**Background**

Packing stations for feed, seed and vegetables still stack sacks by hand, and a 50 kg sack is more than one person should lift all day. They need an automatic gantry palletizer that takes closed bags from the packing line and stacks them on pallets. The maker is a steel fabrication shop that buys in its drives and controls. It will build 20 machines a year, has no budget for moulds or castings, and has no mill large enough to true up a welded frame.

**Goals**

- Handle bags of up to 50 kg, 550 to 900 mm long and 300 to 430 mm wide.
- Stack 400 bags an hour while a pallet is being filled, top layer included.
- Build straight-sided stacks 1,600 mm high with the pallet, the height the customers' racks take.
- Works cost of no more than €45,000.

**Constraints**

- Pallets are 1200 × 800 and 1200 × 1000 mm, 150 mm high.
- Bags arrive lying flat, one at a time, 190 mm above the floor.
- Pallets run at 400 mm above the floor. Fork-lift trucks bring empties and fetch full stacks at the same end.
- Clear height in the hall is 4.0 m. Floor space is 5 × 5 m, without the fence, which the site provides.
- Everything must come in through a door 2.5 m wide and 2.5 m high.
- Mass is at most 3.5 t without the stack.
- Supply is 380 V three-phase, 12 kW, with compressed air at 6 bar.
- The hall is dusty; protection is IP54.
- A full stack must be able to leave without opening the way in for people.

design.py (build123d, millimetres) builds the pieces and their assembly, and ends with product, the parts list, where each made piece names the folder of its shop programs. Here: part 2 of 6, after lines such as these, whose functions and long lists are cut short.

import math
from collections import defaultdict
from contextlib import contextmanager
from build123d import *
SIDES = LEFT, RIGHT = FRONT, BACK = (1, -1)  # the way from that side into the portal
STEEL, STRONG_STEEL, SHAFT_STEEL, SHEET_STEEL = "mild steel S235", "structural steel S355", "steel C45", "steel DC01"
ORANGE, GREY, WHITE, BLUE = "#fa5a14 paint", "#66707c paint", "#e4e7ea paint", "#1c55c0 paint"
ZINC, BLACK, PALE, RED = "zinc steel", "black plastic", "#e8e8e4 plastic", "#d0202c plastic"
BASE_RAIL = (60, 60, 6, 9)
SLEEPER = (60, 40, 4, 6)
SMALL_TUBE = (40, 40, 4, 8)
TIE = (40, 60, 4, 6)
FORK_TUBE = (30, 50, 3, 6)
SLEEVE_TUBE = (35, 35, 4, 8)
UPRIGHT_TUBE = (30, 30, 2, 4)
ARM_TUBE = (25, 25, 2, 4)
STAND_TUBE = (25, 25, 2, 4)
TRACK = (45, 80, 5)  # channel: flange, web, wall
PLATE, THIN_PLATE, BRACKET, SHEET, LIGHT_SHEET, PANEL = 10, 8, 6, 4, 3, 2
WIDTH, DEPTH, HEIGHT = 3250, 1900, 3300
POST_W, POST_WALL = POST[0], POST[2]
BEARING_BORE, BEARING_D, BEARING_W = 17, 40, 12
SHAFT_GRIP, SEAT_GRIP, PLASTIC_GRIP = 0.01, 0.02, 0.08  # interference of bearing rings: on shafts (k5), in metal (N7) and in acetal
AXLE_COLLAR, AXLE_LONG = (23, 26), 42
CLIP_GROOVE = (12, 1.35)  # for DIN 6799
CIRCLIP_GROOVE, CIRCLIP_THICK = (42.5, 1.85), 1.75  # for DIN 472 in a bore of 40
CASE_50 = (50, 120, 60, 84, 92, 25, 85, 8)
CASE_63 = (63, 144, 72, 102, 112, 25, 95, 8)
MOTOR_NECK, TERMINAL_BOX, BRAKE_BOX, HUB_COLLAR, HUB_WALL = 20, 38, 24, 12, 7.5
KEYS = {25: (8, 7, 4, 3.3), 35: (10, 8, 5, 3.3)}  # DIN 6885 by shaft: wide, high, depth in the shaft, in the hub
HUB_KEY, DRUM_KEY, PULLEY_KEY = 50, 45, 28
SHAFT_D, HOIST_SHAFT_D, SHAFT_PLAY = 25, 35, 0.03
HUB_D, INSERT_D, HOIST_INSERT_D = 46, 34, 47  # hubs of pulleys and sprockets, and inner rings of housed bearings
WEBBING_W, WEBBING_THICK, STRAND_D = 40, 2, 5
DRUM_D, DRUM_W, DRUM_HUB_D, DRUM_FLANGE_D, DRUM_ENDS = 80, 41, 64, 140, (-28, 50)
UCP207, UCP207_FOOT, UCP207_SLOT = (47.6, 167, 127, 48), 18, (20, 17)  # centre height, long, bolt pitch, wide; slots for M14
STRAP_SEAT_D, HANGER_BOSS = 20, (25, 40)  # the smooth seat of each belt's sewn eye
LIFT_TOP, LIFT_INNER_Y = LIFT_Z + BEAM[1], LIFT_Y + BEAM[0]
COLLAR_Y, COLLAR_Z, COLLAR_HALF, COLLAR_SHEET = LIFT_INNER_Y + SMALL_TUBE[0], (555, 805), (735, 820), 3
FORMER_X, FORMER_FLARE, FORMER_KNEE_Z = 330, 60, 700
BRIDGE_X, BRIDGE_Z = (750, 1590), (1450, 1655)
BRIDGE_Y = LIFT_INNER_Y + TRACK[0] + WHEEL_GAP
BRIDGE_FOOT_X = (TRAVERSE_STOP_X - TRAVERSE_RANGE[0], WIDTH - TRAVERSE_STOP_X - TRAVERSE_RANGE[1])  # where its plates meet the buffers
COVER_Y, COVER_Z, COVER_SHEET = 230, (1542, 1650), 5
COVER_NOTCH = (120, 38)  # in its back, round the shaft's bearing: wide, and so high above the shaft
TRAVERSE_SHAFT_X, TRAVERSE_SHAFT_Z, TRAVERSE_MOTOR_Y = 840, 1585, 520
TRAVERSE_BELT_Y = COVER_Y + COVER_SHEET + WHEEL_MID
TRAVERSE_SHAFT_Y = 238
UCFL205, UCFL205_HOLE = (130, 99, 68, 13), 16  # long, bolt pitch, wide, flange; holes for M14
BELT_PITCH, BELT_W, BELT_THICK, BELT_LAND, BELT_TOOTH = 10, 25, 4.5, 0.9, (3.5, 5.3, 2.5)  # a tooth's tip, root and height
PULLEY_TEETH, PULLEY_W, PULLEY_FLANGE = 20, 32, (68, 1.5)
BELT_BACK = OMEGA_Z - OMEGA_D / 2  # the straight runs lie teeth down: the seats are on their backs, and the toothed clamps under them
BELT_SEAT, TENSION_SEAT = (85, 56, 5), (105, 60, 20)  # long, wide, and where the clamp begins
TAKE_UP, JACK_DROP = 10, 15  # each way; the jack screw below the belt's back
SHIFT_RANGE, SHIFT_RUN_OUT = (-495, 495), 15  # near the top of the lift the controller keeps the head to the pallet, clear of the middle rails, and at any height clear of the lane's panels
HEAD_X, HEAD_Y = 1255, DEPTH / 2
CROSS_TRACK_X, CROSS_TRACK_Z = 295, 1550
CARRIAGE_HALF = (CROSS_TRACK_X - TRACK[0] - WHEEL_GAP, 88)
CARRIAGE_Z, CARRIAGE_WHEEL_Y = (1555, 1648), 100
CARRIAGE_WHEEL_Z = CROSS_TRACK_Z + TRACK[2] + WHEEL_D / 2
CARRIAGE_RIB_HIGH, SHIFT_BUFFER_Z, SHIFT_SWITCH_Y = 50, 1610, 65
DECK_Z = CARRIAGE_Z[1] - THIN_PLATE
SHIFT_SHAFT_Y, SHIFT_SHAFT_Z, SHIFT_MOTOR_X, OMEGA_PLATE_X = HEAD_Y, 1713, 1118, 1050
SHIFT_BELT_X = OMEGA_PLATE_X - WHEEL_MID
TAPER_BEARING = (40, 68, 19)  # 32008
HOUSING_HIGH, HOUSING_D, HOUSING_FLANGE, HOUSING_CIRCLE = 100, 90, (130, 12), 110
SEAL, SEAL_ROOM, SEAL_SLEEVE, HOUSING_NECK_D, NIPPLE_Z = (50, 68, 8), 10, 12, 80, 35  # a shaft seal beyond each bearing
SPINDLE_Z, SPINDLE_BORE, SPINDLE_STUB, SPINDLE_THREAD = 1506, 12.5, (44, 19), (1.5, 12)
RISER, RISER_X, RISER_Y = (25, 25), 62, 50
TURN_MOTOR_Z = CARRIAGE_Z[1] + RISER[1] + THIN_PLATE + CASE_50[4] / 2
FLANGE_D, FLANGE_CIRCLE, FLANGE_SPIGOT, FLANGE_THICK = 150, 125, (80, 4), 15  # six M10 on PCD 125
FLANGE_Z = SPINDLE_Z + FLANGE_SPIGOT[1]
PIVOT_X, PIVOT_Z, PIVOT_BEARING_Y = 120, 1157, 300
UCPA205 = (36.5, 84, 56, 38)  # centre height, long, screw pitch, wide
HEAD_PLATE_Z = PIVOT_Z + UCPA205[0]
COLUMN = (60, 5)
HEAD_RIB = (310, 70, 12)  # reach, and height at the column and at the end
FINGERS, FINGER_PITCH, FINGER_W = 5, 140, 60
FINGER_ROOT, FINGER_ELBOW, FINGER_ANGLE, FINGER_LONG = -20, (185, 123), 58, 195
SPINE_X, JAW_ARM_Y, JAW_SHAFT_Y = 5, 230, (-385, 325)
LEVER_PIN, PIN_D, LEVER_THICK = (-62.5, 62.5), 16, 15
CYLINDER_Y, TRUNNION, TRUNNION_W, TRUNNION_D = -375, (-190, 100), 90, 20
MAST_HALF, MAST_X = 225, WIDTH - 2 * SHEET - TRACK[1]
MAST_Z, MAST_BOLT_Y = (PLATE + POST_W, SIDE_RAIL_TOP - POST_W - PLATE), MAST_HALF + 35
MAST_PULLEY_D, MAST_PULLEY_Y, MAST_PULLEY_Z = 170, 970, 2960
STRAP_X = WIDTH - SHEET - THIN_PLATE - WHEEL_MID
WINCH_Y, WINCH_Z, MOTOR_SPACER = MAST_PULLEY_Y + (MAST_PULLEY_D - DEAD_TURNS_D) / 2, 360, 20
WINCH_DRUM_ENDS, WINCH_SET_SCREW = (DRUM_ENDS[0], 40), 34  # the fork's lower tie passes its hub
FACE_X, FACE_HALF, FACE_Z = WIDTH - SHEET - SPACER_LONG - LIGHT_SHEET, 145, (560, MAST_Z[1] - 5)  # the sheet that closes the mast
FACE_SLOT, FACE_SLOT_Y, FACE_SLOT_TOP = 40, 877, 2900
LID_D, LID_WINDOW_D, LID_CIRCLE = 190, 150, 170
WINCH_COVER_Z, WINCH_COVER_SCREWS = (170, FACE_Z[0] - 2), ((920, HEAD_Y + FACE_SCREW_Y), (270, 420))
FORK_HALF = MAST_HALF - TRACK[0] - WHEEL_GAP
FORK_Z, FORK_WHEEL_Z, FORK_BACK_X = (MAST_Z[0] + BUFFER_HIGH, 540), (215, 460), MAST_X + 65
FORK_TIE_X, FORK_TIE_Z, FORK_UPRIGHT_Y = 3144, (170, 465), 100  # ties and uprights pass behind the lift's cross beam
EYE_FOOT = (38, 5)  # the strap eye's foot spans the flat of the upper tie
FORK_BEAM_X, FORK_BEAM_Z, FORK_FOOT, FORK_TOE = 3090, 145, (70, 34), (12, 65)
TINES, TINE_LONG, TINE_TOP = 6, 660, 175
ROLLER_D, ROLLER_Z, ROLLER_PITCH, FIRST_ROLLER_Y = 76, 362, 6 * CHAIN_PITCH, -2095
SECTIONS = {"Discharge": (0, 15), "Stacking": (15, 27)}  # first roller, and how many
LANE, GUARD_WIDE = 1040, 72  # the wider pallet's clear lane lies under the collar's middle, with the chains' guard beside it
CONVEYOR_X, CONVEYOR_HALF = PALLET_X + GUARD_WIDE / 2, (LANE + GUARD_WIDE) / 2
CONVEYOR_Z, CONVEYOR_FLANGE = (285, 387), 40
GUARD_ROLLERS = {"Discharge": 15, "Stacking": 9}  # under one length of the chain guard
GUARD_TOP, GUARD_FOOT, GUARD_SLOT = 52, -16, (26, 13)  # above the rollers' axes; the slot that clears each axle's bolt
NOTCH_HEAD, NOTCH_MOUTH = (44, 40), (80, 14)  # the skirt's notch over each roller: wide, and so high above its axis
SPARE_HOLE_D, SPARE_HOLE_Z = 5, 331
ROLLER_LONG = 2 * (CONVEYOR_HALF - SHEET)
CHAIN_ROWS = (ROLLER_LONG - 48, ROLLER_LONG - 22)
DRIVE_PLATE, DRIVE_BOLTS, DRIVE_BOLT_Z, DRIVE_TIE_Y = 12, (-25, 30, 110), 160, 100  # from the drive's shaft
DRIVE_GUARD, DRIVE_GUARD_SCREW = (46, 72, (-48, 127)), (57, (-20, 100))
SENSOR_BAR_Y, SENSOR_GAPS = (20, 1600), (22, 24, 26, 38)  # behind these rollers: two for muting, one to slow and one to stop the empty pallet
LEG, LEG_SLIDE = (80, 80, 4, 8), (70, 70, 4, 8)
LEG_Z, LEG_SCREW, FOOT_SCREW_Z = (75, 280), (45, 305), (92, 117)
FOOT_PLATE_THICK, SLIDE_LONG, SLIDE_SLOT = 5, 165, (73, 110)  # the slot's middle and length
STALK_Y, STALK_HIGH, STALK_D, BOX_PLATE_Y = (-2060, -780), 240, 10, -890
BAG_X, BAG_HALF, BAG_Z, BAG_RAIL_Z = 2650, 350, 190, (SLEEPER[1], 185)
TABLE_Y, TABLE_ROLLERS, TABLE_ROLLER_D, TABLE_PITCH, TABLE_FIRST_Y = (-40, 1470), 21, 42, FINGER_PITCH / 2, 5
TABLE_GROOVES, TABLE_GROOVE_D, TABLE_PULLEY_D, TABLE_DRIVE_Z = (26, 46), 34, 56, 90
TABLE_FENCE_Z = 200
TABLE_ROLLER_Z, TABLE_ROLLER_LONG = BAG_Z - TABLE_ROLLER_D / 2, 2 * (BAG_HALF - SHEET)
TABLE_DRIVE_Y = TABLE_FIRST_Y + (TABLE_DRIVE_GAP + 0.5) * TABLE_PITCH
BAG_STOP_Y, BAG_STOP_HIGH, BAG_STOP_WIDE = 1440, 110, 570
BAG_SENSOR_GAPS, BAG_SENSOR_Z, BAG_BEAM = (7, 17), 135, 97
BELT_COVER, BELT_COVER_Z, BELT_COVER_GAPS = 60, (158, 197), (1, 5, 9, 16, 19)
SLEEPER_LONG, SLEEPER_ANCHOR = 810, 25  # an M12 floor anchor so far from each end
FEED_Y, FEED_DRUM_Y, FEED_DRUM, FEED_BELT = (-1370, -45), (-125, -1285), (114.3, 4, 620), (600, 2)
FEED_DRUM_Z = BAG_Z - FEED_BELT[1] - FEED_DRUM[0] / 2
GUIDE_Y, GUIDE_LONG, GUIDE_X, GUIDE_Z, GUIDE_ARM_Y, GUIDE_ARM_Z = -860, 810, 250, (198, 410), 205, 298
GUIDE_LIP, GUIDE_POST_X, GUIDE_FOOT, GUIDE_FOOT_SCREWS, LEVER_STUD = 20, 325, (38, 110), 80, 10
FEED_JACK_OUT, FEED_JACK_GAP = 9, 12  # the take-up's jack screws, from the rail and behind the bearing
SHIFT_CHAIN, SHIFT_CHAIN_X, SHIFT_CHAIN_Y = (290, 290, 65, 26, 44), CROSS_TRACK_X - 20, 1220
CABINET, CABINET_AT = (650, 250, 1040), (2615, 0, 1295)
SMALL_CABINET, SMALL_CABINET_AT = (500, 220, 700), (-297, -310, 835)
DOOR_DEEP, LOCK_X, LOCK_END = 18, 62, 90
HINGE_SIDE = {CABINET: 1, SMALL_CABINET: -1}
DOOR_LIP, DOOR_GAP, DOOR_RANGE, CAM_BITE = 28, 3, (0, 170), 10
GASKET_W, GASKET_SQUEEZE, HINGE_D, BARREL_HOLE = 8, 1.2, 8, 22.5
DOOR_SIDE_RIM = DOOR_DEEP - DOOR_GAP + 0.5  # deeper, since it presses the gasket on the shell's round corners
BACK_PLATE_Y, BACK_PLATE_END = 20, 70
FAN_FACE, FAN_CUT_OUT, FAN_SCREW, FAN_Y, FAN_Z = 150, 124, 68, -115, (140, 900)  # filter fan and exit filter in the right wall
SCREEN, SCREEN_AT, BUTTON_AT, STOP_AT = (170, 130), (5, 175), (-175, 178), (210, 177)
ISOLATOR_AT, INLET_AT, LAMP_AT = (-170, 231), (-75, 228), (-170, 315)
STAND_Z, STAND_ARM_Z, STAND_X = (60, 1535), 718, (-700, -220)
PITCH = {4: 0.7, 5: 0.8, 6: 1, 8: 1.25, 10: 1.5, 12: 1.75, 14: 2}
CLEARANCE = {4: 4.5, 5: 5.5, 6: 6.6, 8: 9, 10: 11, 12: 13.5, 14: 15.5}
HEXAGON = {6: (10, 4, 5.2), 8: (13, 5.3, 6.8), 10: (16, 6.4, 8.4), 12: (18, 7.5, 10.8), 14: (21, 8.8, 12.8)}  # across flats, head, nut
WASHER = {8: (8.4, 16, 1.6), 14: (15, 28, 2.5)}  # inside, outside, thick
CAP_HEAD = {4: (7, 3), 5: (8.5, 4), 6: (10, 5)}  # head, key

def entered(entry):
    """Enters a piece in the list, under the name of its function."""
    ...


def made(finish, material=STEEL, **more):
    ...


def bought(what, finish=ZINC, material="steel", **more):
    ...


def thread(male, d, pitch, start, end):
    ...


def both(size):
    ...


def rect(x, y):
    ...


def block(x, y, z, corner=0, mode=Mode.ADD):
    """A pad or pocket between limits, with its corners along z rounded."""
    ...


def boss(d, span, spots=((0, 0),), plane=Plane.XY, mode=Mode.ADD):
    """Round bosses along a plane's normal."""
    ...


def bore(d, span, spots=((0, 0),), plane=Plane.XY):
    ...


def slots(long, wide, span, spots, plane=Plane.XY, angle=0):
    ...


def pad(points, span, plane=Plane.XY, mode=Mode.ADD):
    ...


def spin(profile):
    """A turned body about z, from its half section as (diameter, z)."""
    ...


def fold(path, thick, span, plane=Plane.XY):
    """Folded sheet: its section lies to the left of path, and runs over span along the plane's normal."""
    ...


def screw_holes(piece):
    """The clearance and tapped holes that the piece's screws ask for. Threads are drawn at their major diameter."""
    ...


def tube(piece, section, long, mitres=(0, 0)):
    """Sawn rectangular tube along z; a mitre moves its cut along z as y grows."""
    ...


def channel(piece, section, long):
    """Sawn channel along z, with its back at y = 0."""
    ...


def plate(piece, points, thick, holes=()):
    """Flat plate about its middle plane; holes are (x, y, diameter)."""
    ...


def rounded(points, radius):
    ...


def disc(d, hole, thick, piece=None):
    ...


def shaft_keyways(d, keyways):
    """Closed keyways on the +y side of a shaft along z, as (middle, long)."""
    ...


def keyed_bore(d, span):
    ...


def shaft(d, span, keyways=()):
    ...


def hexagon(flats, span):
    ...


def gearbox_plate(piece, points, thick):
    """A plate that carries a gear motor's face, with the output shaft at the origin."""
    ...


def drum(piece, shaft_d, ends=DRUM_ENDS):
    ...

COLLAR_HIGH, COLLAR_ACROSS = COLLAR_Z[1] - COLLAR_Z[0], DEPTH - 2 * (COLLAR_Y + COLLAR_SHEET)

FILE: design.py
@made("stainless steel", "stainless steel 304")
def make_former_wall():
    knee, top, tab = FORMER_KNEE_Z - COLLAR_Z[0], COLLAR_HIGH - 8, 50
    half = COLLAR_ACROSS / 2
    with BuildPart() as part:
        fold([(FORMER_FLARE + 25, top - PANEL), (FORMER_FLARE, top - PANEL), (PANEL, knee), (PANEL, 0)][::-1], PANEL, both(COLLAR_ACROSS - 4 * PANEL), Plane.XZ)
        fold([(tab, half), (0, half), (0, -half), (tab, -half)], PANEL, (20, knee - 10))
        screw_holes("Former wall")
    return part.part


# ---------------------------------------------------------------- Bridge and carriage

BRIDGE_SPAN = DEPTH - 2 * (BRIDGE_Y + PLATE)
TRAVERSE_KEYWAYS = [(TRAVERSE_BELT_Y, PULLEY_KEY), (TRAVERSE_MOTOR_Y, HUB_KEY), (DEPTH - TRAVERSE_BELT_Y, PULLEY_KEY)]
SHIFT_BELT_Z = SHIFT_SHAFT_Z + BELT_BACK
WHEEL_WINDOW_X = (CARRIAGE_HALF[0] - THIN_PLATE - 10, CROSS_TRACK_X - TRACK[0], CARRIAGE_HALF[0] + AXLE_LONG + 4)
SHIFT_KEYWAYS = [(0, HUB_KEY), (SHIFT_MOTOR_X - SHIFT_BELT_X, PULLEY_KEY)]
SHIFT_TOW_Z = CROSS_TRACK_Z + TRACK[1] + 2 * SHIFT_CHAIN[2]
HOUSING_Z = DECK_Z - HOUSING_HIGH
SPINDLE_NUT_Z, SPINDLE_LONG = DECK_Z + SEAL_SLEEVE - SPINDLE_Z, TURN_MOTOR_Z + CASE_50[4] / 2 + HUB_COLLAR - SPINDLE_Z
SPINDLE_KEYWAYS = [(TURN_MOTOR_Z - SPINDLE_Z, HUB_KEY)]


@made(GREY)
def make_bridge_plate():
    """A horn carries the shift belt's seat; at the end of its travel the carriage's wheels stand in two windows."""
    (left, right), (low, top), waist, horn = BRIDGE_X, BRIDGE_Z, LIFT_TOP + 5, SHIFT_BELT_Z + 16
    (a, b), (inner, flange, outer), (floor, roof) = (SHIFT_BELT_X + x for x in both(TENSION_SEAT[1] + 10)), WHEEL_WINDOW_X, (CROSS_TRACK_Z, CROSS_TRACK_Z + TRACK[1])
    edge = [(BRIDGE_FOOT_X[0], low), (BRIDGE_FOOT_X[1], low), (BRIDGE_FOOT_X[1], waist, 5), (right, waist), (right, top, 8),
            (b + 20, top), (b, horn, 5), (a, horn, 5),
            (a - 20, top), (left, top, 8), (left, waist), (BRIDGE_FOOT_X[0], waist, 5)]
    window = [(inner, floor - 4, 4), (flange + 1, floor - 4), (flange + 1, floor + TRACK[2]), (outer, floor + TRACK[2], 4), (outer, roof - TRACK[2], 4),
              (flange + 1, roof - TRACK[2]), (flange + 1, roof + 1), (inner, roof + 1, 4)]
    with BuildPart() as part:
        pad(edge, both(PLATE))
        bore(38, both(PLATE), [(TRAVERSE_SHAFT_X, TRAVERSE_SHAFT_Z)])
        slots(BELT_W + 14, PLATE, both(PLATE), [(SHIFT_BELT_X, SHIFT_BELT_Z - 1)])
        for side in SIDES:
            pad([(HEAD_X + side * x, *rest) for x, *rest in window][::side], both(PLATE), mode=Mode.SUBTRACT)
        screw_holes("Bridge plate")
    return part.part


@made(GREY)
def make_left_cross_track():
    return channel("Left cross track", TRACK, BRIDGE_SPAN)


@made(GREY)
def make_right_cross_track():
    return channel("Right cross track", TRACK, BRIDGE_SPAN)


def bridge_cover(piece, side):
    """The cover over a traverse belt; it carries the two idlers, and is screwed to the bridge on both sides of them."""
    deep, high, long = BRIDGE_Y - COVER_Y, COVER_Z[1] - COVER_Z[0], BRIDGE_X[1] - BRIDGE_X[0]
    shaft_x, shaft_z = TRAVERSE_SHAFT_X - BRIDGE_X[0], TRAVERSE_SHAFT_Z - COVER_Z[0]
    with BuildPart() as part:
        fold([(side * y, z) for y, z in ((deep, high - 48), (deep, high), (0, high), (0, 0))][::side], COVER_SHEET, (0, long), Plane.YZ)
        bore(44, both(2 * COVER_SHEET), [(shaft_x, shaft_z)], Plane.XZ)
        notch = rect([shaft_x + x for x in both(COVER_NOTCH[0])], (0, shaft_z + COVER_NOTCH[1]))
        pad(rounded(notch, 10), (side * (COVER_SHEET - deep), -side * deep), Plane.XZ, Mode.SUBTRACT)
        for way in SIDES:  # room for the carriage's wheels
            block([HEAD_X - BRIDGE_X[0] + way * x for x in WHEEL_WINDOW_X[::2]], (side * (deep - COVER_SHEET), side * deep),
                  (0, CROSS_TRACK_Z + TRACK[1] + 2 - COVER_Z[0]), mode=Mode.SUBTRACT)
        screw_holes(piece)
    return part.part


@made(GREY)
def make_front_bridge_cover():
    return bridge_cover("Front bridge cover", FRONT)


@made(GREY)
def make_rear_bridge_cover():
    return bridge_cover("Rear bridge cover", BACK)


@made(GREY)
def make_tow_plate():
    return plate("Tow plate", rounded(rect((-50, 20), (-38, 150)), 6), COVER_SHEET)


@made(GREY)
def make_traverse_motor_plate():
    reach = HEAD_X - CROSS_TRACK_X - TRAVERSE_SHAFT_X
    return gearbox_plate("Traverse motor plate", [(-50, -50, 10), (50, -50), (reach, -32), (reach, 42), (50, 50), (-50, 50, 10)], THIN_PLATE)


@made("steel", SHAFT_STEEL)
def make_traverse_shaft():
    return shaft(SHAFT_D, (TRAVERSE_SHAFT_Y, DEPTH - TRAVERSE_SHAFT_Y), TRAVERSE_KEYWAYS)


@made(GREY)
def make_carriage():
    """Each side has two ears for the wheels, and a tongue for the switches."""
    (half, deck), low, axle_z = CARRIAGE_HALF, CARRIAGE_Z[0] - CARRIAGE_Z[1], CARRIAGE_WHEEL_Z - CARRIAGE_Z[1]
    tongue, ear = BRIDGE_SPAN / 2 - SHIFT_SWITCH_Y - SHIFT_RANGE[1] + SHIFT_RUN_OUT, CARRIAGE_WHEEL_Y + 20
    scrap = [(tongue, low), (ear, low), (ear, 0), (deck, 0), (deck, axle_z + 32), (ear - 1, axle_z + 18, 8), (ear - 1, axle_z - 18, 8), (tongue, axle_z - 18)]
    with BuildPart() as part:
        fold([(half, low), (half, 0), (-half, 0), (-half, low)], THIN_PLATE, both(2 * ear), Plane.XZ)
        for side in SIDES:
            pad([(side * y, *rest) for y, *rest in scrap][::side], both(2 * half), Plane.YZ, Mode.SUBTRACT)
        bore(HOUSING_NECK_D + 0.4, (-THIN_PLATE, 0))
        screw_holes("Carriage")
    return part.part


@made(GREY)
def make_carriage_rib():
    half, nick = CARRIAGE_HALF[0] - THIN_PLATE, 12
    return plate(None, [(-half, -CARRIAGE_RIB_HIGH), (half, -CARRIAGE_RIB_HIGH), (half, -nick), (half - nick, 0), (nick - half, 0), (-half, -nick)], THIN_PLATE)


@made(GREY)
def make_shift_motor_plate():
    foot = CARRIAGE_Z[1] - SHIFT_SHAFT_Z
    return gearbox_plate("Shift motor plate", [(-65, foot), (48, foot), (48, 50, 10), (-50, 50, 10)], THIN_PLATE)


@made(GREY)
def make_omega_plate():
    foot = CARRIAGE_Z[1] - SHIFT_SHAFT_Z
    half = CARRIAGE_HALF[1]
    return gearbox_plate("Omega plate", [(-half, foot), (half, foot), (half, 42, 15), (-half, 42, 15)], THIN_PLATE)


@made("steel", SHAFT_STEEL)
def make_shift_shaft():
    return shaft(SHAFT_D, (-CASE_50[4] / 2, SHIFT_KEYWAYS[1][0] + PULLEY_W / 2 + 13), SHIFT_KEYWAYS)


@made(GREY)
def make_shift_tow_arm():
    high = SHIFT_TOW_Z - CARRIAGE_Z[1]
    with BuildPart() as part:
        fold([(90, high), (0, high), (0, 0)], SHEET, both(50), Plane.XZ)
        screw_holes("Shift tow arm")
    return part.part


@made(GREY)
def make_spindle_housing():
    """Each seat takes a bearing's cup and then a seal; the neck is its pilot in the deck."""
    seat_d, seat, (flange_d, flange) = TAPER_BEARING[1] - SEAT_GRIP, TAPER_BEARING[2], HOUSING_FLANGE
    top, foot, neck = HOUSING_HIGH, -SEAL_ROOM, HOUSING_HIGH + SEAL_ROOM
    with BuildPart() as part:
        spin([(seat_d + 2, foot), (HOUSING_D, foot), (HOUSING_D, top - flange), (flange_d, top - flange), (flange_d, top), (HOUSING_NECK_D, top),
              (HOUSING_NECK_D, neck - 1), (HOUSING_NECK_D - 2, neck), (seat_d + 2, neck), (seat_d, neck - 1),
              (seat_d, top - seat), (seat_d - 7, top - seat), (seat_d - 7, seat), (seat_d, seat), (seat_d, foot + 1)])
        screw_holes("Spindle housing")
    return part.part


@made("steel", SHAFT_STEEL)
def make_seal_sleeve():
    """The lock nut sets the bearings through it, and the upper seal runs on it."""
    hole, d = TAPER_BEARING[0] + 0.05, SEAL[0]
    with BuildPart() as part:
        spin([(hole + 1, 0), (d, 0), (d, SEAL_SLEEVE - 1), (d - 1, SEAL_SLEEVE), (hole, SEAL_SLEEVE), (hole, 0.5)])
    return part.part


@made("steel", STRONG_STEEL, threads=[thread(True, TAPER_BEARING[0], SPINDLE_THREAD[0], (0, 0, SPINDLE_NUT_Z), (0, 0, SPINDLE_NUT_Z + SPINDLE_THREAD[1]))])
def make_spindle():
    (stub_d, stub), seat_d, shoulder, nut = SPINDLE_STUB, TAPER_BEARING[0], HOUSING_Z - SPINDLE_Z, SPINDLE_NUT_Z
    end = nut + SPINDLE_THREAD[1]
    with BuildPart() as part:
        spin([(SPINDLE_BORE, 0), (stub_d - 2, 0), (stub_d, 1), (stub_d, stub), (SEAL[0], stub), (SEAL[0], shoulder - 1),
              (SEAL[0] - 1, shoulder), (seat_d, shoulder), (seat_d, nut - 4),
              (seat_d - 2.5, nut - 4),
              (seat_d - 2.5, nut), (seat_d, nut), (seat_d, end - 1), (seat_d - 2, end), (SHAFT_D, end), (SHAFT_D, SPINDLE_LONG - 1),
              (SHAFT_D - 2, SPINDLE_LONG), (SPINDLE_BORE, SPINDLE_LONG)])
        shaft_keyways(SHAFT_D, SPINDLE_KEYWAYS)
    return part.part


@made(GREY)
def make_spindle_flange():
    (spigot_d, spigot), hole = FLANGE_SPIGOT, SPINDLE_STUB[0] + 0.2
    with BuildPart() as part:
        spin([(hole, -spigot), (spigot_d - 1, -spigot), (spigot_d - 0.1, 0.5 - spigot), (spigot_d - 0.1, 0), (FLANGE_D, 0),
              (FLANGE_D, FLANGE_THICK), (hole, FLANGE_THICK)])
        screw_holes("Spindle flange")
    return part.part


@made(ZINC)
def make_riser():
    with BuildPart() as part:
        block(both(RISER[0]), both(RISER[1]), both(2 * RISER_Y + 24))
        screw_holes("Riser")
    return part.part


@made(GREY)
def make_turn_motor_plate():
    return gearbox_plate("Turn motor plate", rounded(rect(both(2 * RISER_X + 22), both(2 * RISER_Y + 26)), 6), THIN_PLATE)


# ---------------------------------------------------------------- Gripper

HEAD_TOP = HEAD_PLATE_Z + THIN_PLATE
TRUNNION_X, TRUNNION_Z = PIVOT_X + TRUNNION[0], PIVOT_Z + TRUNNION[1]
COLUMN_LONG = FLANGE_Z - FLANGE_THICK - HEAD_TOP
HOSE_HOLE_Z, HOSE_HOLE_D = 1330, 20
PIN_HOLE = TRUNNION_D + 0.2
CLEVIS_W = 32
JAW_KEYWAYS = [(CYLINDER_Y + 12, PULLEY_KEY)]
LEVER_HUB, LEVER_HUB_D, LEVER_SEAT = (CYLINDER_Y - LEVER_THICK / 2, CYLINDER_Y + 36), 48, 42


@made(GREY)
def make_head_flange():
    spigot_d, spigot = FLANGE_SPIGOT
    with BuildPart() as part:
        spin([(30, -FLANGE_THICK), (FLANGE_D, -FLANGE_THICK), (FLANGE_D, 0), (spigot_d + 1, 0), (spigot_d, -0.5), (spigot_d, -spigot - 1), (30, -spigot - 1)])
        screw_holes("Head flange")
    return part.part


@made(GREY)
def make_head_column():
    d, wall = COLUMN
    with BuildPart() as part:
        boss(d, (0, COLUMN_LONG))
        bore(d - 2 * wall, (0, COLUMN_LONG))
        bore(HOSE_HOLE_D, (0, d), [(0, HOSE_HOLE_Z - HEAD_TOP)], Plane.XZ)
    return part.part


@made(GREY)
def make_head_plate():
    waist, tip = 65, PIVOT_X + UCPA205[1] / 2
    inner, outer, end = -PIVOT_BEARING_Y + 20, -PIVOT_BEARING_Y - 20, CYLINDER_Y - TRUNNION_W / 2 - 50.5
    half = [(-waist, inner, 10), (-tip, inner, 4), (-tip, outer, 4), (TRUNNION_X - 40, outer, 6), (TRUNNION_X - 40, end, 8), (TRUNNION_X + 40, end, 8),
            (TRUNNION_X + 40, outer, 10), (tip, outer, 4), (tip, inner, 4), (waist, inner, 10)]
    return plate("Head plate", half + [(-x, -y, r) for x, y, r in half], THIN_PLATE, [(0, 0, 10)])


@made(GREY)
def make_head_rib():
    reach, root, end = HEAD_RIB
    return plate(None, [(COLUMN[0] / 2, 0), (reach, 0), (reach, end, 4), (COLUMN[0], root, 10), (COLUMN[0] / 2, root)], THIN_PLATE)


@made(GREY)
def make_trunnion_cheek():
    foot = HEAD_TOP - TRUNNION_Z
    return plate(None, [(-30, foot), (30, foot), (30, 24, 22), (-30, 24, 22)], BRACKET, [(0, 0, PIN_HOLE)])


@made(GREY)
def make_trunnion_bracket():
    high = TRUNNION_Z - HEAD_TOP
    with BuildPart() as part:
        fold([(-48, 0), (0, 0), (0, high + 24)], BRACKET, both(60), Plane.YZ)
        fillet(part.edges().group_by(Axis.Z)[-1].filter_by(Axis.Y), 22)
        bore(PIN_HOLE, (0, BRACKET), [(0, high)], Plane.XZ)
        screw_holes("Trunnion bracket")
    return part.part


@made("steel", STRONG_STEEL)
def make_jaw_shaft():
    return shaft(SHAFT_D, JAW_SHAFT_Y, JAW_KEYWAYS)


@made(ORANGE)
def make_jaw_arm():
    top = FINGER_ELBOW[1] - SMALL_TUBE[1]
    return plate(None, [(-24, -24, 22), (24, -24, 22), (24, top), (-14, top)], PLATE, [(0, 0, SHAFT_D + 0.3)])


@made(ORANGE)
def make_jaw_spine():
    return tube("Jaw spine", SMALL_TUBE, (FINGERS - 1) * FINGER_PITCH + FINGER_W)


@made(ORANGE)
def make_finger():
    angle = math.radians(FINGER_ANGLE)
    down = Vector(math.cos(angle), 0, -math.sin(angle))
    elbow = Vector(FINGER_ELBOW[0], 0, 0)
    tip = elbow + down * FINGER_LONG
    with BuildPart() as part:
        fold([(FINGER_ROOT, 0), (elbow.X, 0), (tip.X, tip.Z)], BRACKET, both(FINGER_W), Plane.XZ)
        fillet(part.edges().filter_by(lambda e: abs(e.length - BRACKET) < 0.01 and abs((e.center() - tip).dot(down)) < 0.01), FINGER_W / 2 - 1)
    return part.part


@made(GREY)
def make_jaw_lever():
    reach = math.hypot(*LEVER_PIN)
    with BuildPart() as part:
        pad([(0, -14), (reach + 16, -14, 12), (reach + 16, 14, 12), (0, 14)], both(LEVER_THICK))
        boss(LEVER_SEAT + 2 * LEVER_THICK, both(LEVER_THICK))
        bore(LEVER_SEAT + 0.4, both(LEVER_THICK))
        bore(PIN_D, both(LEVER_THICK), [(reach, 0)])
    return part.part


@made(GREY)
def make_lever_hub():
    a, b = LEVER_HUB
    with BuildPart() as part:
        spin([(0, a - 3), (LEVER_SEAT, a - 3), (LEVER_SEAT, a + LEVER_THICK), (LEVER_HUB_D, a + LEVER_THICK), (LEVER_HUB_D, b), (0, b)])
        keyed_bore(SHAFT_D, (a - 3, b))
        screw_holes("Lever hub")
    return part.part


@made(ZINC, SHAFT_STEEL)
def make_clevis_pin():
    d, half, (groove_d, groove) = PIN_D - 0.06, CLEVIS_W / 2, CLIP_GROOVE
    with BuildPart() as part:
        spin([(0, -half - 3), (22, -half - 3), (22, -half), (d, -half), (d, half), (groove_d, half), (groove_d, half + groove), (d, half + groove),
              (d, half + 3.5), (d - 1, half + 4), (0, half + 4)])
    return part.part


# ---------------------------------------------------------------- Bag elevator

MAST_LONG = MAST_Z[1] - MAST_Z[0]
WINCH_MOTOR_X = WIDTH + MOTOR_SPACER + CASE_63[4] / 2
WINCH_KEYWAYS = [(0, HUB_KEY), (WINCH_MOTOR_X - STRAP_X, HUB_KEY)]
STRAP_Y = MAST_PULLEY_Y - (MAST_PULLEY_D + STRAND_D) / 2
STRAP_GROOVE = [STRAP_X + x - FORK_TIE_X - FORK_TUBE[0] / 2 for x in both(DRUM_W)]
EYE_NECK = (EYE_FOOT[1], STRAP_GROOVE[0] - 5)
FORK_BEAM_TOP = FORK_BEAM_Z + BASE_RAIL[1] / 2


@made(GREY)
def make_mast_track():
    return channel("Mast track", TRACK, MAST_LONG)


@made(GREY)
def make_mast_back():
    half, deep = MAST_HALF + SHEET, WIDTH - MAST_X
    with BuildPart() as part:
        fold([(-deep, -half), (0, -half), (0, half), (-deep, half)], SHEET, (0, MAST_LONG))
        bore(40, (-SHEET, 0), [(WINCH_Y - HEAD_Y, WINCH_Z - MAST_Z[0])], Plane.YZ)
        screw_holes("Mast back")
    return part.part


@made(GREY)
def make_mast_cap():
    return plate("Mast cap", rounded(rect(both(POST_W), both(2 * MAST_BOLT_Y + 40)), 5), PLATE)


@made(GREY)
def make_mast_face():
    """Closes the mast between the fork's sides; the strap's eye runs in its slot."""
    (low, top), (a, b) = FACE_Z, (FACE_SLOT_Y - HEAD_Y + y for y in both(FACE_SLOT))
    edge = [(-FACE_HALF, low, 5), (a, low, 15), (a, FACE_SLOT_TOP, 15), (b, FACE_SLOT_TOP, 15), (b, low, 15), (FACE_HALF, low, 5),
            (FACE_HALF, top, 5), (-FACE_HALF, top, 5)]
    return plate("Mast face", edge, LIGHT_SHEET, [(MAST_PULLEY_Y - HEAD_Y, MAST_PULLEY_Z, LID_WINDOW_D)])


@made(GREY)
def make_winch_cover():
    """Carries the mast's face on down behind the fork; the drum's hub looks through it. It comes off past the strap eye's foot."""
    edge = rect((STRAP_Y + EYE_FOOT[0] / 2 + 4, HEAD_Y + FACE_HALF), WINCH_COVER_Z)
    return plate("Winch cover", rounded(edge, 5), LIGHT_SHEET, [(WINCH_Y, WINCH_Z, DRUM_HUB_D + 6)])


@made(GREY)
def make_mast_lid():
    """Over the window through which the strap is laid on its pulley."""
    with BuildPart() as part:
        boss(LID_D, both(LIGHT_SHEET))
        screw_holes("Mast lid")
    return part.part


@made(GREY)
def make_pulley_pad():
    return plate("Pulley pad", rounded(rect(both(120), both(120)), 10), THIN_PLATE)


@made(GREY)
def make_fork_buffer_shelf():
    """Its tail runs on behind the strap, and spreads the blow along the mast's back."""
    return plate("Fork buffer shelf", [(0, -160), (12, -160, 5), (12, -26, 8), (66, -26, 8), (66, 14, 8), (0, 14)], PLATE)


def motor_spacer(piece, case):
    """A ring under a gear motor's face, about its screw circle."""
    inside, outside = case[6] - 35, case[6] + 20
    with BuildPart() as part:
        spin([(inside, 0), (outside, 0), (outside, MOTOR_SPACER), (inside, MOTOR_SPACER)])
        screw_holes(piece)
    return part.part


@made(ZINC)
def make_gearbox_spacer():
    return motor_spacer("Gearbox spacer", CASE_63)


@made("steel", SHAFT_STEEL)
def make_winch_shaft():
    return shaft(SHAFT_D, (-CASE_63[4] / 2 - HUB_COLLAR, WINCH_KEYWAYS[1][0] + WINCH_DRUM_ENDS[1]), WINCH_KEYWAYS)


@made(GREY)
def make_winch_drum():
    return drum("Winch drum", SHAFT_D, WINCH_DRUM_ENDS)


@made(ORANGE)
def make_fork_side():
    """A straight upright whose foot stands on the beam; its back carries the wheels inside the mast."""
    (front, back), (low, top) = (FORK_BEAM_X + x for x in both(BASE_RAIL[0])), FORK_Z
    (edge, tie_back), (toe, instep) = (FORK_TIE_X + x for x in both(FORK_TUBE[0])), (FORK_BEAM_TOP + z for z in FORK_TOE)
    heel, heel_x = FORK_BEAM_TOP - 50, tie_back + 8
    return plate("Fork side", [(back, heel), (heel_x, heel, 5), (heel_x, low, 5), (FORK_BACK_X, low, 5), (FORK_BACK_X, top, 5), (edge, top, 15),
                               (edge, instep, 30), (front, toe, 5), (front, FORK_BEAM_TOP), (back, FORK_BEAM_TOP)], PLATE)


@made(ORANGE)
def make_fork_tie():
    return tube("Fork tie", FORK_TUBE, 2 * (FORK_HALF - PLATE))


@made(ORANGE)
def make_fork_upright():
    return tube("Fork upright", UPRIGHT_TUBE, FORK_TIE_Z[1] - FORK_TIE_Z[0] - FORK_TUBE[1])


@made(ORANGE)
def make_fork_foot():
    long, high = FORK_FOOT
    return plate(None, [(0, 0), (long, 0), (long, 8), (8, high), (0, high)], BRACKET)


@made(ORANGE)
def make_fork_beam():
    return tube("Fork beam", BASE_RAIL, (TINES - 1) * FINGER_PITCH + 40)


@made(ORANGE)
def make_tine():
    return plate(None, [(0, -4), (-12, 0), (-TINE_LONG, 0, 8), (-TINE_LONG, -22, 8), (0, -48)], THIN_PLATE)


@made(ORANGE, STRONG_STEEL)
def make_strap_eye():
    """A pin whose foot is welded all round to the fork's tie; the strap's sewn eye lies in its smooth groove."""
    d = STRAP_SEAT_D + 10
    foot_d, (foot, collar), (a, b) = EYE_FOOT[0], EYE_NECK, STRAP_GROOVE
    with BuildPart() as part:
        spin([(0, 0), (foot_d, 0), (foot_d, foot), (STRAP_SEAT_D, foot), (STRAP_SEAT_D, collar), (d, collar), (d, a), (STRAP_SEAT_D, a),
              (STRAP_SEAT_D, b), (d, b), (d, b + 5), (d - 2, b + 6), (0, b + 6)])
    return part.part


# ---------------------------------------------------------------- Pallet conveyor

RAIL_HIGH = CONVEYOR_Z[1] - CONVEYOR_Z[0]
PALLET_MOTOR_X = CONVEYOR_X + CONVEYOR_HALF + DRIVE_PLATE + CASE_63[4] / 2
CHAIN_X = [CONVEYOR_X - ROLLER_LONG / 2 + row for row in CHAIN_ROWS]
PALLET_KEYWAYS = [(0, HUB_KEY), (PALLET_MOTOR_X - CHAIN_X[0] - 6, PULLEY_KEY)]


def roller_places(count):
    """Along a row of rollers, from its middle."""
    return [(k - (count - 1) / 2) * ROLLER_PITCH for k in range(count)]


def conveyor_rail(piece, section):
    rollers = roller_places(SECTIONS[section][1])
    with BuildPart() as part:
        fold([(0, RAIL_HIGH), (0, 0), (CONVEYOR_FLANGE, 0)], SHEET, both(len(rollers) * ROLLER_PITCH - 1), Plane.XZ)
        bore(30, (0, SHEET), [(y, RAIL_HIGH + 5) for y in rollers], Plane.YZ)
        slots(30, CLEARANCE[10], (0, SHEET), [(y, ROLLER_Z - CONVEYOR_Z[0] + (30 - CLEARANCE[10]) / 2) for y in rollers], Plane.YZ, 90)
        bore(SPARE_HOLE_D, (0, SHEET), [(y + ROLLER_PITCH / 2, SPARE_HOLE_Z - CONVEYOR_Z[0]) for y in rollers[:-1]], Plane.YZ)
        screw_holes(piece)
    return part.part


@made(GREY)
def make_left_discharge_rail():
    return conveyor_rail("Left discharge rail", "Discharge")


@made(GREY)
def make_right_discharge_rail():
    return conveyor_rail("Right discharge rail", "Discharge")


@made(GREY)
def make_left_stacking_rail():
    return conveyor_rail("Left stacking rail", "Stacking")


@made(GREY)
def make_right_stacking_rail():
    return conveyor_rail("Right stacking rail", "Stacking")


def chain_guard(piece, section):
    """Covers the sprockets; its toothed skirt reaches down between the rollers."""
    rollers, (head, high), (mouth, low) = roller_places(GUARD_ROLLERS[section]), NOTCH_HEAD, NOTCH_MOUTH
    with BuildPart() as part:
        fold([(PANEL, GUARD_FOOT), (PANEL, GUARD_TOP), (-GUARD_WIDE, GUARD_TOP), (-GUARD_WIDE, low)], PANEL, both(len(rollers) * ROLLER_PITCH - 1), Plane.XZ)
        for y in rollers:
            pad([(y - mouth / 2, low), (y + mouth / 2, low), (y + head / 2, high), (y - head / 2, high)], (-GUARD_WIDE, PANEL - GUARD_WIDE), Plane.YZ,
                Mode.SUBTRACT)
            block((0, PANEL), [y + dy for dy in both(GUARD_SLOT[0])], (GUARD_FOOT, GUARD_SLOT[1]), mode=Mode.SUBTRACT)
        screw_holes(piece)
    return part.part


@made(GREY, SHEET_STEEL)
def make_discharge_guard():
    return chain_guard("Discharge guard", "Discharge")

@made(GREY, SHEET_STEEL)
def make_stacking_guard():
    return chain_guard("Stacking guard", "Stacking")


@made(GREY, SHEET_STEEL)
def make_guard_end():
    return plate(None, rounded(rect((PANEL - GUARD_WIDE, -SHEET - 1), (CONVEYOR_Z[0] + 10 - ROLLER_Z, GUARD_TOP - PANEL)), 3), PANEL)


@made(GREY, SHEET_STEEL)
def make_drive_guard():
    """Shuts in the drive's sprocket and chain, up to the rail."""
    half, deep, span = DRIVE_GUARD
    with BuildPart() as part:
        fold([(0, -half - 20), (0, -half), (-deep, -half), (-deep, half), (0, half), (0, half + 20)], PANEL, span)
        fold([(-3, span[0] - 2 * PANEL), (-deep, span[0] - 2 * PANEL), (-deep, 0)], PANEL, both(2 * half - 4 * PANEL), Plane.XZ)
        screw_holes("Drive guard")
    return part.part


@made(GREY)
def make_conveyor_leg():
    return tube("Conveyor leg", LEG, LEG_Z[1] - LEG_Z[0])


@made(GREY)
def make_leg_head():
    neck, ear, top = LEG[0] / 2 - LEG[3], LEG_SCREW[0] + 18, LEG_SCREW[1] + 17 - LEG_Z[1]
    half = [(neck, 0, 0), (neck, 6, 0), (ear, 6, 6), (ear, top, 6)]
    return plate("Leg head", half + [(-x, y, r) for x, y, r in half[::-1]], SHEET)


@made(GREY)
def make_leg_tie():
    return tube("Leg tie", TIE, 2 * (CONVEYOR_HALF + SHEET - LEG[0]))


@made(GREY)
def make_leg_slide():
    middle, long = SLIDE_SLOT
    with BuildPart() as part:
        add(tube("Leg slide", LEG_SLIDE, SLIDE_LONG))
        slots(long, CLEARANCE[8], (-LEG_SLIDE[1] / 2, 0), [(0, middle)], Plane.XZ, 90)
    return part.part


@made(ZINC)
def make_leg_clamp_bar():
    return plate("Leg clamp bar", rounded(rect(both(26), both(52)), 4), THIN_PLATE)


@made(GREY)
def make_foot_plate():
    return plate(None, rounded(rect((-70, 44), both(92)), 6), FOOT_PLATE_THICK, [(-55, 0, 12)])


@made(GREY)
def make_pallet_motor_plate():
    reach, top = DRIVE_TIE_Y + 30, DRIVE_BOLT_Z + 22
    return gearbox_plate("Pallet motor plate", [(-70, -55, 10), (70, -55, 10), (70, 0, 10), (reach, 60, 10), (reach, top, 8),
                                                (-45, top, 8), (-70, 125, 10)], DRIVE_PLATE)


@made(GREY)
def make_drive_tie():
    """Takes the moment of the overhung sprocket across to the left rail."""
    return tube("Drive tie", TIE, 2 * CONVEYOR_HALF)


@made(GREY)
def make_sensor_bar():
    return tube("Sensor bar", SMALL_TUBE, SENSOR_BAR_Y[1] - SENSOR_BAR_Y[0])


@made("steel", SHAFT_STEEL)
def make_pallet_shaft():
    return shaft(SHAFT_D, (-CASE_63[4] / 2 - HUB_COLLAR, PALLET_KEYWAYS[1][0] + 20), PALLET_KEYWAYS)


@made(ZINC)
def make_stalk_foot():
    return plate("Stalk foot", rounded(rect(both(110), both(28)), 5), SHEET)


@made(ZINC)
def make_sensor_stalk():
    with BuildPart() as part:
        boss(STALK_D, (0, STALK_HIGH))
    return part.part


@made(GREY)
def make_box_plate():
    return plate("Box plate", rounded(rect(both(90), (-72, 105)), 6), SHEET)


# ---------------------------------------------------------------- Pick-up table and feed belt

TINE_Y = [HEAD_Y + (k - (TINES - 1) / 2) * FINGER_PITCH for k in range(TINES)]
FEED_MOTOR_X = BAG_X - BAG_HALF - CASE_50[4] / 2
TABLE_MOTOR_X = FEED_MOTOR_X - MOTOR_SPACER
TABLE_PULLEY_X, TABLE_PULLEY_ROW = BAG_X - TABLE_ROLLER_LONG / 2 + TABLE_GROOVES[0], TABLE_GROOVES[1] - TABLE_GROOVES[0]
TABLE_KEYWAYS = [(0, HUB_KEY), (TABLE_PULLEY_X - TABLE_MOTOR_X + TABLE_PULLEY_ROW, PULLEY_KEY)]
FEED_KEYWAYS = [(FEED_MOTOR_X - BAG_X, HUB_KEY)]
FEED_SHAFT_HALF = BAG_HALF + 38
GUIDE_SLEEVE, GUIDE_ARM = 40, 175  # the guides close from 600 to 330
BED_Z = BAG_Z - FEED_BELT[1]
TABLE_ROLLER_Y = [TABLE_FIRST_Y + k * TABLE_PITCH for k in range(TABLE_ROLLERS)]
BAG_SENSOR_Y = [TABLE_ROLLER_Y[gap] + TABLE_PITCH / 2 for gap in BAG_SENSOR_GAPS]


def bag_rail(side, span, top=BAG_RAIL_Z[1]):
    """An angle rail; side is the way in which its flange points."""
    path = [(0, top), (0, BAG_RAIL_Z[0]), (side * CONVEYOR_FLANGE, BAG_RAIL_Z[0])][::side]
    fold(path, SHEET, (-span[1], -span[0]), Plane.XZ)


@made(GREY)
def make_left_table_rail():
    with BuildPart() as part:
        bag_rail(LEFT, TABLE_Y)
        bore(36, (0, SHEET), [(TABLE_DRIVE_Y, TABLE_DRIVE_Z)], Plane.YZ)
        screw_holes("Left table rail")
    return part.part


@made(GREY)
def make_right_table_rail():
    """It stands above the rollers as a low fence, and is slotted for the tines."""
    with BuildPart() as part:
        bag_rail(RIGHT, TABLE_Y, TABLE_FENCE_Z)
        slots(160, 22, (-SHEET, 0), [(y, BAG_RAIL_Z[1]) for y in TINE_Y], Plane.YZ, 90)
        screw_holes("Right table rail")
    return part.part


@made(GREY)
def make_sleeper():
    return tube("Sleeper", SLEEPER, SLEEPER_LONG)


@made(GREY)
def make_bag_stop():
    """Its foot spans the rails; its blade stands in the middle of the lane beside the belts' cover."""
    with BuildPart() as part:
        fold([(30, BAG_STOP_HIGH), (0, BAG_STOP_HIGH), (0, -40)], SHEET, both(TABLE_ROLLER_LONG), Plane.YZ)
        for edge, end in zip(both(BAG_STOP_WIDE), both(TABLE_ROLLER_LONG)):
            block((edge + BELT_COVER / 2, end), (0, 30), (BAG_RAIL_Z[1] - BAG_Z - 10, BAG_STOP_HIGH), mode=Mode.SUBTRACT)
    return part.part


@made(ZINC)
def make_table_spacer():
    return motor_spacer("Table spacer", CASE_50)


@made(GREY, SHEET_STEEL)
def make_table_belt_cover():
    low, top = BELT_COVER_Z
    with BuildPart() as part:
        fold([(BELT_COVER, top), (0, top), (0, low)], PANEL, (5 - BAG_STOP_Y, -TABLE_Y[0]), Plane.XZ)
        slots(40, 18, (0, PANEL), [(y, low + 2) for y in TABLE_ROLLER_Y], Plane.YZ, 90)
        screw_holes("Table belt cover")
    return part.part


@made("steel", SHAFT_STEEL)
def make_table_shaft():
    return shaft(SHAFT_D, (-CASE_50[4] / 2 - HUB_COLLAR, TABLE_KEYWAYS[1][0] + 22), TABLE_KEYWAYS)


def feed_rail(piece, side):
    """The tail drum's bearing slides in two slots."""
    deep, tail = 2 * (BAG_RAIL_Z[1] - FEED_DRUM_Z), FEED_DRUM_Y[1]
    with BuildPart() as part:
        bag_rail(side, FEED_Y)
        for y, wide in zip(FEED_DRUM_Y, (30, SHAFT_D + 2 * TAKE_UP + 1)):
            slots(deep + wide, wide, (0, side * SHEET), [(y, BAG_RAIL_Z[1])], Plane.YZ, 90)
        slots(CLEARANCE[14] + 2 * TAKE_UP, CLEARANCE[14], (0, side * SHEET), [(tail + y, FEED_DRUM_Z) for y in both(UCFL205[1])], Plane.YZ)
        screw_holes(piece)
    return part.part


@made(GREY)
def make_left_feed_rail():
    return feed_rail("Left feed rail", LEFT)


@made(GREY)
def make_right_feed_rail():
    return feed_rail("Right feed rail", RIGHT)


@made(GREY)
def make_jack_lug():
    return plate("Jack lug", [(0, -18), (FEED_JACK_OUT + 14, -18, 6), (FEED_JACK_OUT + 14, 18, 6), (0, 18)], PLATE)


@made(GREY)
def make_slider_bed():
    half = (FEED_DRUM_Y[0] - FEED_DRUM_Y[1]) / 2 - 75
    with BuildPart() as part:
        fold([(half, -35), (half, 0), (-half, 0), (-half, -35)], LIGHT_SHEET, both(TABLE_ROLLER_LONG), Plane.YZ)
        screw_holes("Slider bed")
    return part.part


@made(ZINC)
def make_feed_drum():
    d, wall, long = FEED_DRUM
    return disc(d, d - 2 * wall, long)


@made(ZINC)
def make_feed_drum_disc():
    return disc(FEED_DRUM[0] - 2 * FEED_DRUM[1] - 0.1, SHAFT_D + 0.1, BRACKET)


@made(ZINC, STRONG_STEEL)
def make_head_drum_shaft():
    return shaft(SHAFT_D, (-BAG_HALF - CASE_50[4] - HUB_COLLAR, FEED_SHAFT_HALF), FEED_KEYWAYS)


@made(ZINC, STRONG_STEEL)
def make_tail_drum_shaft():
    return shaft(SHAFT_D, both(2 * FEED_SHAFT_HALF))


@made(GREY)
def make_bag_guide():
    """A shallow tray, whose top and end lips point away from the bags."""
    (low, top), half, relief = GUIDE_Z, GUIDE_LONG / 2, 3 * LIGHT_SHEET
    with BuildPart() as part:
        fold([(0, low), (0, top), (-GUIDE_LIP, top)], LIGHT_SHEET, both(GUIDE_LONG - 2 * relief), Plane.XZ)
        fold([(-GUIDE_LIP, -half), (0, -half), (0, half), (-GUIDE_LIP, half)], LIGHT_SHEET, (low, top - relief))
    return part.part


@made(GREY)
def make_guide_arm():
    return tube("Guide arm", ARM_TUBE, GUIDE_ARM)


@made(GREY)
def make_guide_sleeve():
    return tube("Guide sleeve", SLEEVE_TUBE, GUIDE_SLEEVE)


@made(GREY)
def make_guide_post():
    return tube("Guide post", UPRIGHT_TUBE, GUIDE_ARM_Z - SLEEVE_TUBE[1] / 2 - BED_Z - SHEET)


@made(GREY)
def make_guide_foot():
    return plate("Guide foot", rounded(rect(*map(both, GUIDE_FOOT)), 5), SHEET)


# ---------------------------------------------------------------- Cabinets and stand: the door looks along -y


def cabinet_shell(piece, size, holes=(), vents=()):
    wide, deep, high = size
    half, front = wide / 2, DOOR_DEEP - deep
    with BuildPart() as part:
        fold([(half - DOOR_LIP, front), (half, front), (half, 0), (-half, 0), (-half, front), (DOOR_LIP - half, front)], PANEL, (SHEET, high - PANEL))
        for y, z, d in holes:
            bore(d, (-half, PANEL - half), [(y, z)], Plane.YZ)
        for z in vents:
            pad(rounded([(FAN_Y + u, z + v) for u, v in rect(both(FAN_CUT_OUT), both(FAN_CUT_OUT))], 2), (half - PANEL, half), Plane.YZ, Mode.SUBTRACT)
        screw_holes(piece)
    return part.part


def cabinet_end(piece, size, thick):
    return plate(piece, rounded(rect(both(size[0]), (DOOR_DEEP - size[1], 0)), 2 * PANEL), thick)


def cabinet_door(piece, size, windows=(), buttons=()):
    (wide, _, high), rim = size, DOOR_DEEP - DOOR_GAP
    with BuildPart() as part:
        fold([(-wide / 2, DOOR_SIDE_RIM), (-wide / 2, 0), (wide / 2, 0), (wide / 2, DOOR_SIDE_RIM)], PANEL, (2 * PANEL, high - 2 * PANEL))
        fold([(rim, high), (0, high), (0, 0), (rim, 0)], PANEL, both(wide - 4 * PANEL), Plane.YZ)
        for (x, z), (across, up) in windows:
            pad(rounded(rect((x - across / 2, x + across / 2), (z - up / 2, z + up / 2)), 2), (-PANEL, 0), Plane.XZ, Mode.SUBTRACT)
        bore(BARREL_HOLE, (-PANEL, 0), [*buttons, *lock_places(size)], Plane.XZ)
        screw_holes(piece)
    return part.part


def lock_places(size):
    wide, _, high = size
    return [(HINGE_SIDE[size] * (LOCK_X - wide / 2), z) for z in (LOCK_END, high - LOCK_END, high / 2)[:3 if size == CABINET else 2]]


def back_plate_size(size):
    """It passes between the lips of the door's opening."""
    return size[0] - 2 * DOOR_LIP - 6, size[2] - 2 * BACK_PLATE_END


def back_plate(piece, size):
    return plate(piece, rounded(rect(*map(both, back_plate_size(size))), 5), PANEL)


@made(WHITE, SHEET_STEEL)
def make_cabinet_shell():
    return cabinet_shell("Cabinet shell", CABINET, [(*ISOLATOR_AT, 36), (*INLET_AT, 40), (*LAMP_AT, BARREL_HOLE)], FAN_Z)


@made(WHITE, SHEET_STEEL)
def make_cabinet_roof():
    return cabinet_end("Cabinet roof", CABINET, PANEL)


@made(WHITE)
def make_cabinet_floor():
    return cabinet_end("Cabinet floor", CABINET, SHEET)


@made(WHITE)
def make_cabinet_lug():
    return plate("Cabinet lug", [(-20, 0), (20, 0), (20, 30, 8), (-20, 30, 8)], SHEET)


@made(WHITE, SHEET_STEEL)
def make_cabinet_door():
    return cabinet_door("Cabinet door", CABINET, [(SCREEN_AT, (SCREEN[0] - 36, SCREEN[1] - 24))], [BUTTON_AT, STOP_AT])


@made(ZINC, "galvanised steel DX51D")
def make_back_plate():
    return back_plate("Back plate", CABINET)


@made(WHITE)
def make_plate_boss():
    with BuildPart() as part:
        boss(20, (0, BACK_PLATE_Y - PANEL))
        screw_holes("Plate boss")
    return part.part


@made(WHITE, SHEET_STEEL)
def make_small_cabinet_shell():
    return cabinet_shell("Small cabinet shell", SMALL_CABINET)


@made(WHITE, SHEET_STEEL)
def make_small_cabinet_roof():
    return cabinet_end("Small cabinet roof", SMALL_CABINET, PANEL)


@made(WHITE)
def make_small_cabinet_floor():
    return cabinet_end("Small cabinet floor", SMALL_CABINET, SHEET)


@made(WHITE, SHEET_STEEL)
def make_small_cabinet_door():
    return cabinet_door("Small cabinet door", SMALL_CABINET)


@made(ZINC, "galvanised steel DX51D")
def make_small_back_plate():
    return back_plate("Small back plate", SMALL_CABINET)


STAND_W = STAND_TUBE[0]
STAND_ARM = SMALL_CABINET_AT[0] - STAND_X[0]


@made("#7c8794 paint")
def make_stand_base():
    return tube("Stand base", STAND_TUBE, STAND_X[1] - STAND_X[0])


@made("#7c8794 paint")
def make_stand_upright():
    return tube("Stand upright", STAND_TUBE, STAND_Z[1] - STAND_Z[0] - STAND_W)


@made("#7c8794 paint")
def make_stand_arm():
    return tube("Stand arm", STAND_TUBE, STAND_ARM)


@made("#7c8794 paint")
def make_stand_prop():
    return tube("Stand prop", STAND_TUBE, STAND_ARM_Z - STAND_Z[0] - 1.5 * STAND_W)


@made("#7c8794 paint")
def make_stand_rail():
    return tube("Stand rail", STAND_TUBE, SMALL_CABINET[0] - 2 * STAND_W)


# ---------------------------------------------------------------- Bought: fasteners and bearings


def make_bolt(d, long):
    with BuildPart() as part:
        hexagon(HEXAGON[d][0], (0, HEXAGON[d][1]))
        boss(d, (-long, 0))
    return part.part


def make_cap_screw(d, long):
    with BuildPart() as part:
        boss(CAP_HEAD[d][0], (0, d))
        boss(d, (-long, 0))
        with BuildSketch(Plane.XY.offset(d)):
            RegularPolygon(CAP_HEAD[d][1] / 2, 6, major_radius=False)
        extrude(amount=-d / 2, mode=Mode.SUBTRACT)
    return part.part


def make_set_screw(d, long):
    with BuildPart() as part:
        boss(d, (-long, 0))
        with BuildSketch():
            RegularPolygon(d / 4, 6, major_radius=False)
        extrude(amount=-d / 3, mode=Mode.SUBTRACT)
    return part.part


def make_nut(d):
    with BuildPart() as part:
        hexagon(HEXAGON[d][0], (0, HEXAGON[d][2]))
        bore(d, (0, HEXAGON[d][2]))
    return part.part


def make_switch_nut():
    with BuildPart() as part:
        hexagon(HEXAGON[12][0], (0, 6))
        bore(12, (0, 6))
    return part.part


def make_washer(d):
    inside, outside, thick = WASHER[d]
    return ring(inside, outside, (0, thick))


def make_key(d, long):
    wide, high, deep, _ = KEYS[d]
    with BuildPart() as part:
        with BuildSketch(Plane.XZ.offset(deep - d / 2)):
            SlotOverall(long, wide, rotation=90)
        extrude(amount=-high)
    return part.part


@entered({"bought": "DIN6799 12"})
def make_e_clip():
    with BuildPart() as part:
        boss(23, (0, 1.3))
        bore(CLIP_GROOVE[0], (0, 1.3))
        block(both(11), (-12, 0), (0, 1.3), mode=Mode.SUBTRACT)
    return part.part


@bought("internal circlip DIN 472 40 x 1.75", "blackened steel", "spring steel", flexible=True)
def make_circlip():
    span, outside = (0, CIRCLIP_THICK), CIRCLIP_GROOVE[0]
    eyes = [(x, -17) for x in both(13)]
    with BuildPart() as part:
        boss(outside, span)
        bore(outside - 6, span, [(0, -0.9)])
        boss(5.8, span, eyes)
        bore(2.5, span, eyes)
        block(both(8), (-outside, 0), span, mode=Mode.SUBTRACT)
    return part.part


def ring(inside, outside, span):
    with BuildPart() as part:
        boss(outside, span)
        bore(inside, span)
    return part.part


@entered({"bought": "BEARING 6203"})
def make_bearing_inner():
    return ring(BEARING_BORE, 24.4, (0, BEARING_W))


@entered({"bought": "BEARING 6203"})
def make_bearing_outer():
    return ring(24.6, BEARING_D, (0, BEARING_W))


@bought("taper roller bearing 32008, 40 x 68 x 19", "steel")
def make_taper_cone():
    d, _, wide = TAPER_BEARING
    with BuildPart() as part:
        spin([(d, 0), (60, 0), (50, wide), (d, wide)])
    return part.part


@bought("taper roller bearing 32008, 40 x 68 x 19", "steel")
def make_taper_cup():
    _, d, wide = TAPER_BEARING
    with BuildPart() as part:
        spin([(60.2, 0), (d, 0), (d, wide), (50.2, wide)])
    return part.part


@bought("bearing lock nut KM8, M40 x 1.5, self-locking", "steel", threads=[thread(False, TAPER_BEARING[0], SPINDLE_THREAD[0], (0, 0, 0), (0, 0, 9))])
def make_lock_nut():
    with BuildPart() as part:
        spin([(TAPER_BEARING[0], 0), (50, 0), (58, 2), (58, 9), (TAPER_BEARING[0], 9)])
        with PolarLocations(29, 4):
            Box(5, 6, 20, mode=Mode.SUBTRACT)
    return part.part


@bought("radial shaft seal 50 x 68 x 8 with dust lip, NBR", "black rubber", "rubber NBR")
def make_shaft_seal():
    """Its open side, at z = 0, looks toward the bearing."""
    d, outside, wide = SEAL
    with BuildPart() as part:
        spin([(outside - 4, 0), (outside, 0), (outside, wide), (d, wide), (d + 2, wide - 2), (d, 2), (d + 3, 1), (d + 6, wide - 2), (outside - 4, wide - 2)])
    return part.part


@bought("grease nipple DIN 71412 A, M6", threads=[thread(True, 6, PITCH[6], (0, 0, 0), (0, 0, -5.5))])
def make_grease_nipple():
    with BuildPart() as part:
        spin([(0, -5.5), (6, -5.5), (6, 3), (4.5, 5), (6.5, 8), (4, 10.5), (0, 10.5)])
        hexagon(7, (0, 3))
    return part.part


def insert_ring(piece, d, outside, span):
    """The inner ring of a housed bearing, with its collar for a set screw."""
    with BuildPart() as part:
        boss(outside, span)
        bore(d, span)
        screw_holes(piece)
    return part.part


@bought("pillow block bearing UCP207", "#2c4a78 paint", "cast iron")
def make_pillow_block():
    high, long, pitch, wide = UCP207
    foot = UCP207_FOOT - high
    with BuildPart() as part:
        block(both(long), (-high, foot), both(wide), 3)
        pad([(-48, foot), (48, foot), (44, 0), (-44, 0)], both(26))
        boss(90, both(26))
        bore(HOIST_INSERT_D + 0.2, both(wide))
        slots(*UCP207_SLOT, (-foot, high), [(x, 0) for x in both(pitch)], Plane.XZ)
    return part.part


@bought("pillow block bearing UCP207", "steel")
def make_pillow_block_ring():
    return insert_ring("Pillow block ring", HOIST_SHAFT_D, HOIST_INSERT_D, (-17.5, 25.4))


@bought("tapped-base pillow block bearing UCPA205", "#2c3c58 paint", "cast iron")
def make_jaw_bearing():
    high, long, _, wide = UCPA205
    with BuildPart() as part:
        block(both(long), (-high, 16 - high), both(wide), 2)
        block(both(70), (-high, 0), both(24))
        boss(70, both(24))
        bore(INSERT_D + 0.2, both(wide))
        screw_holes("Jaw bearing")
    return part.part


@bought("tapped-base pillow block bearing UCPA205", "steel")
def make_jaw_bearing_ring():
    return insert_ring("Jaw bearing ring", SHAFT_D, INSERT_D, (-14.3, 19.8))
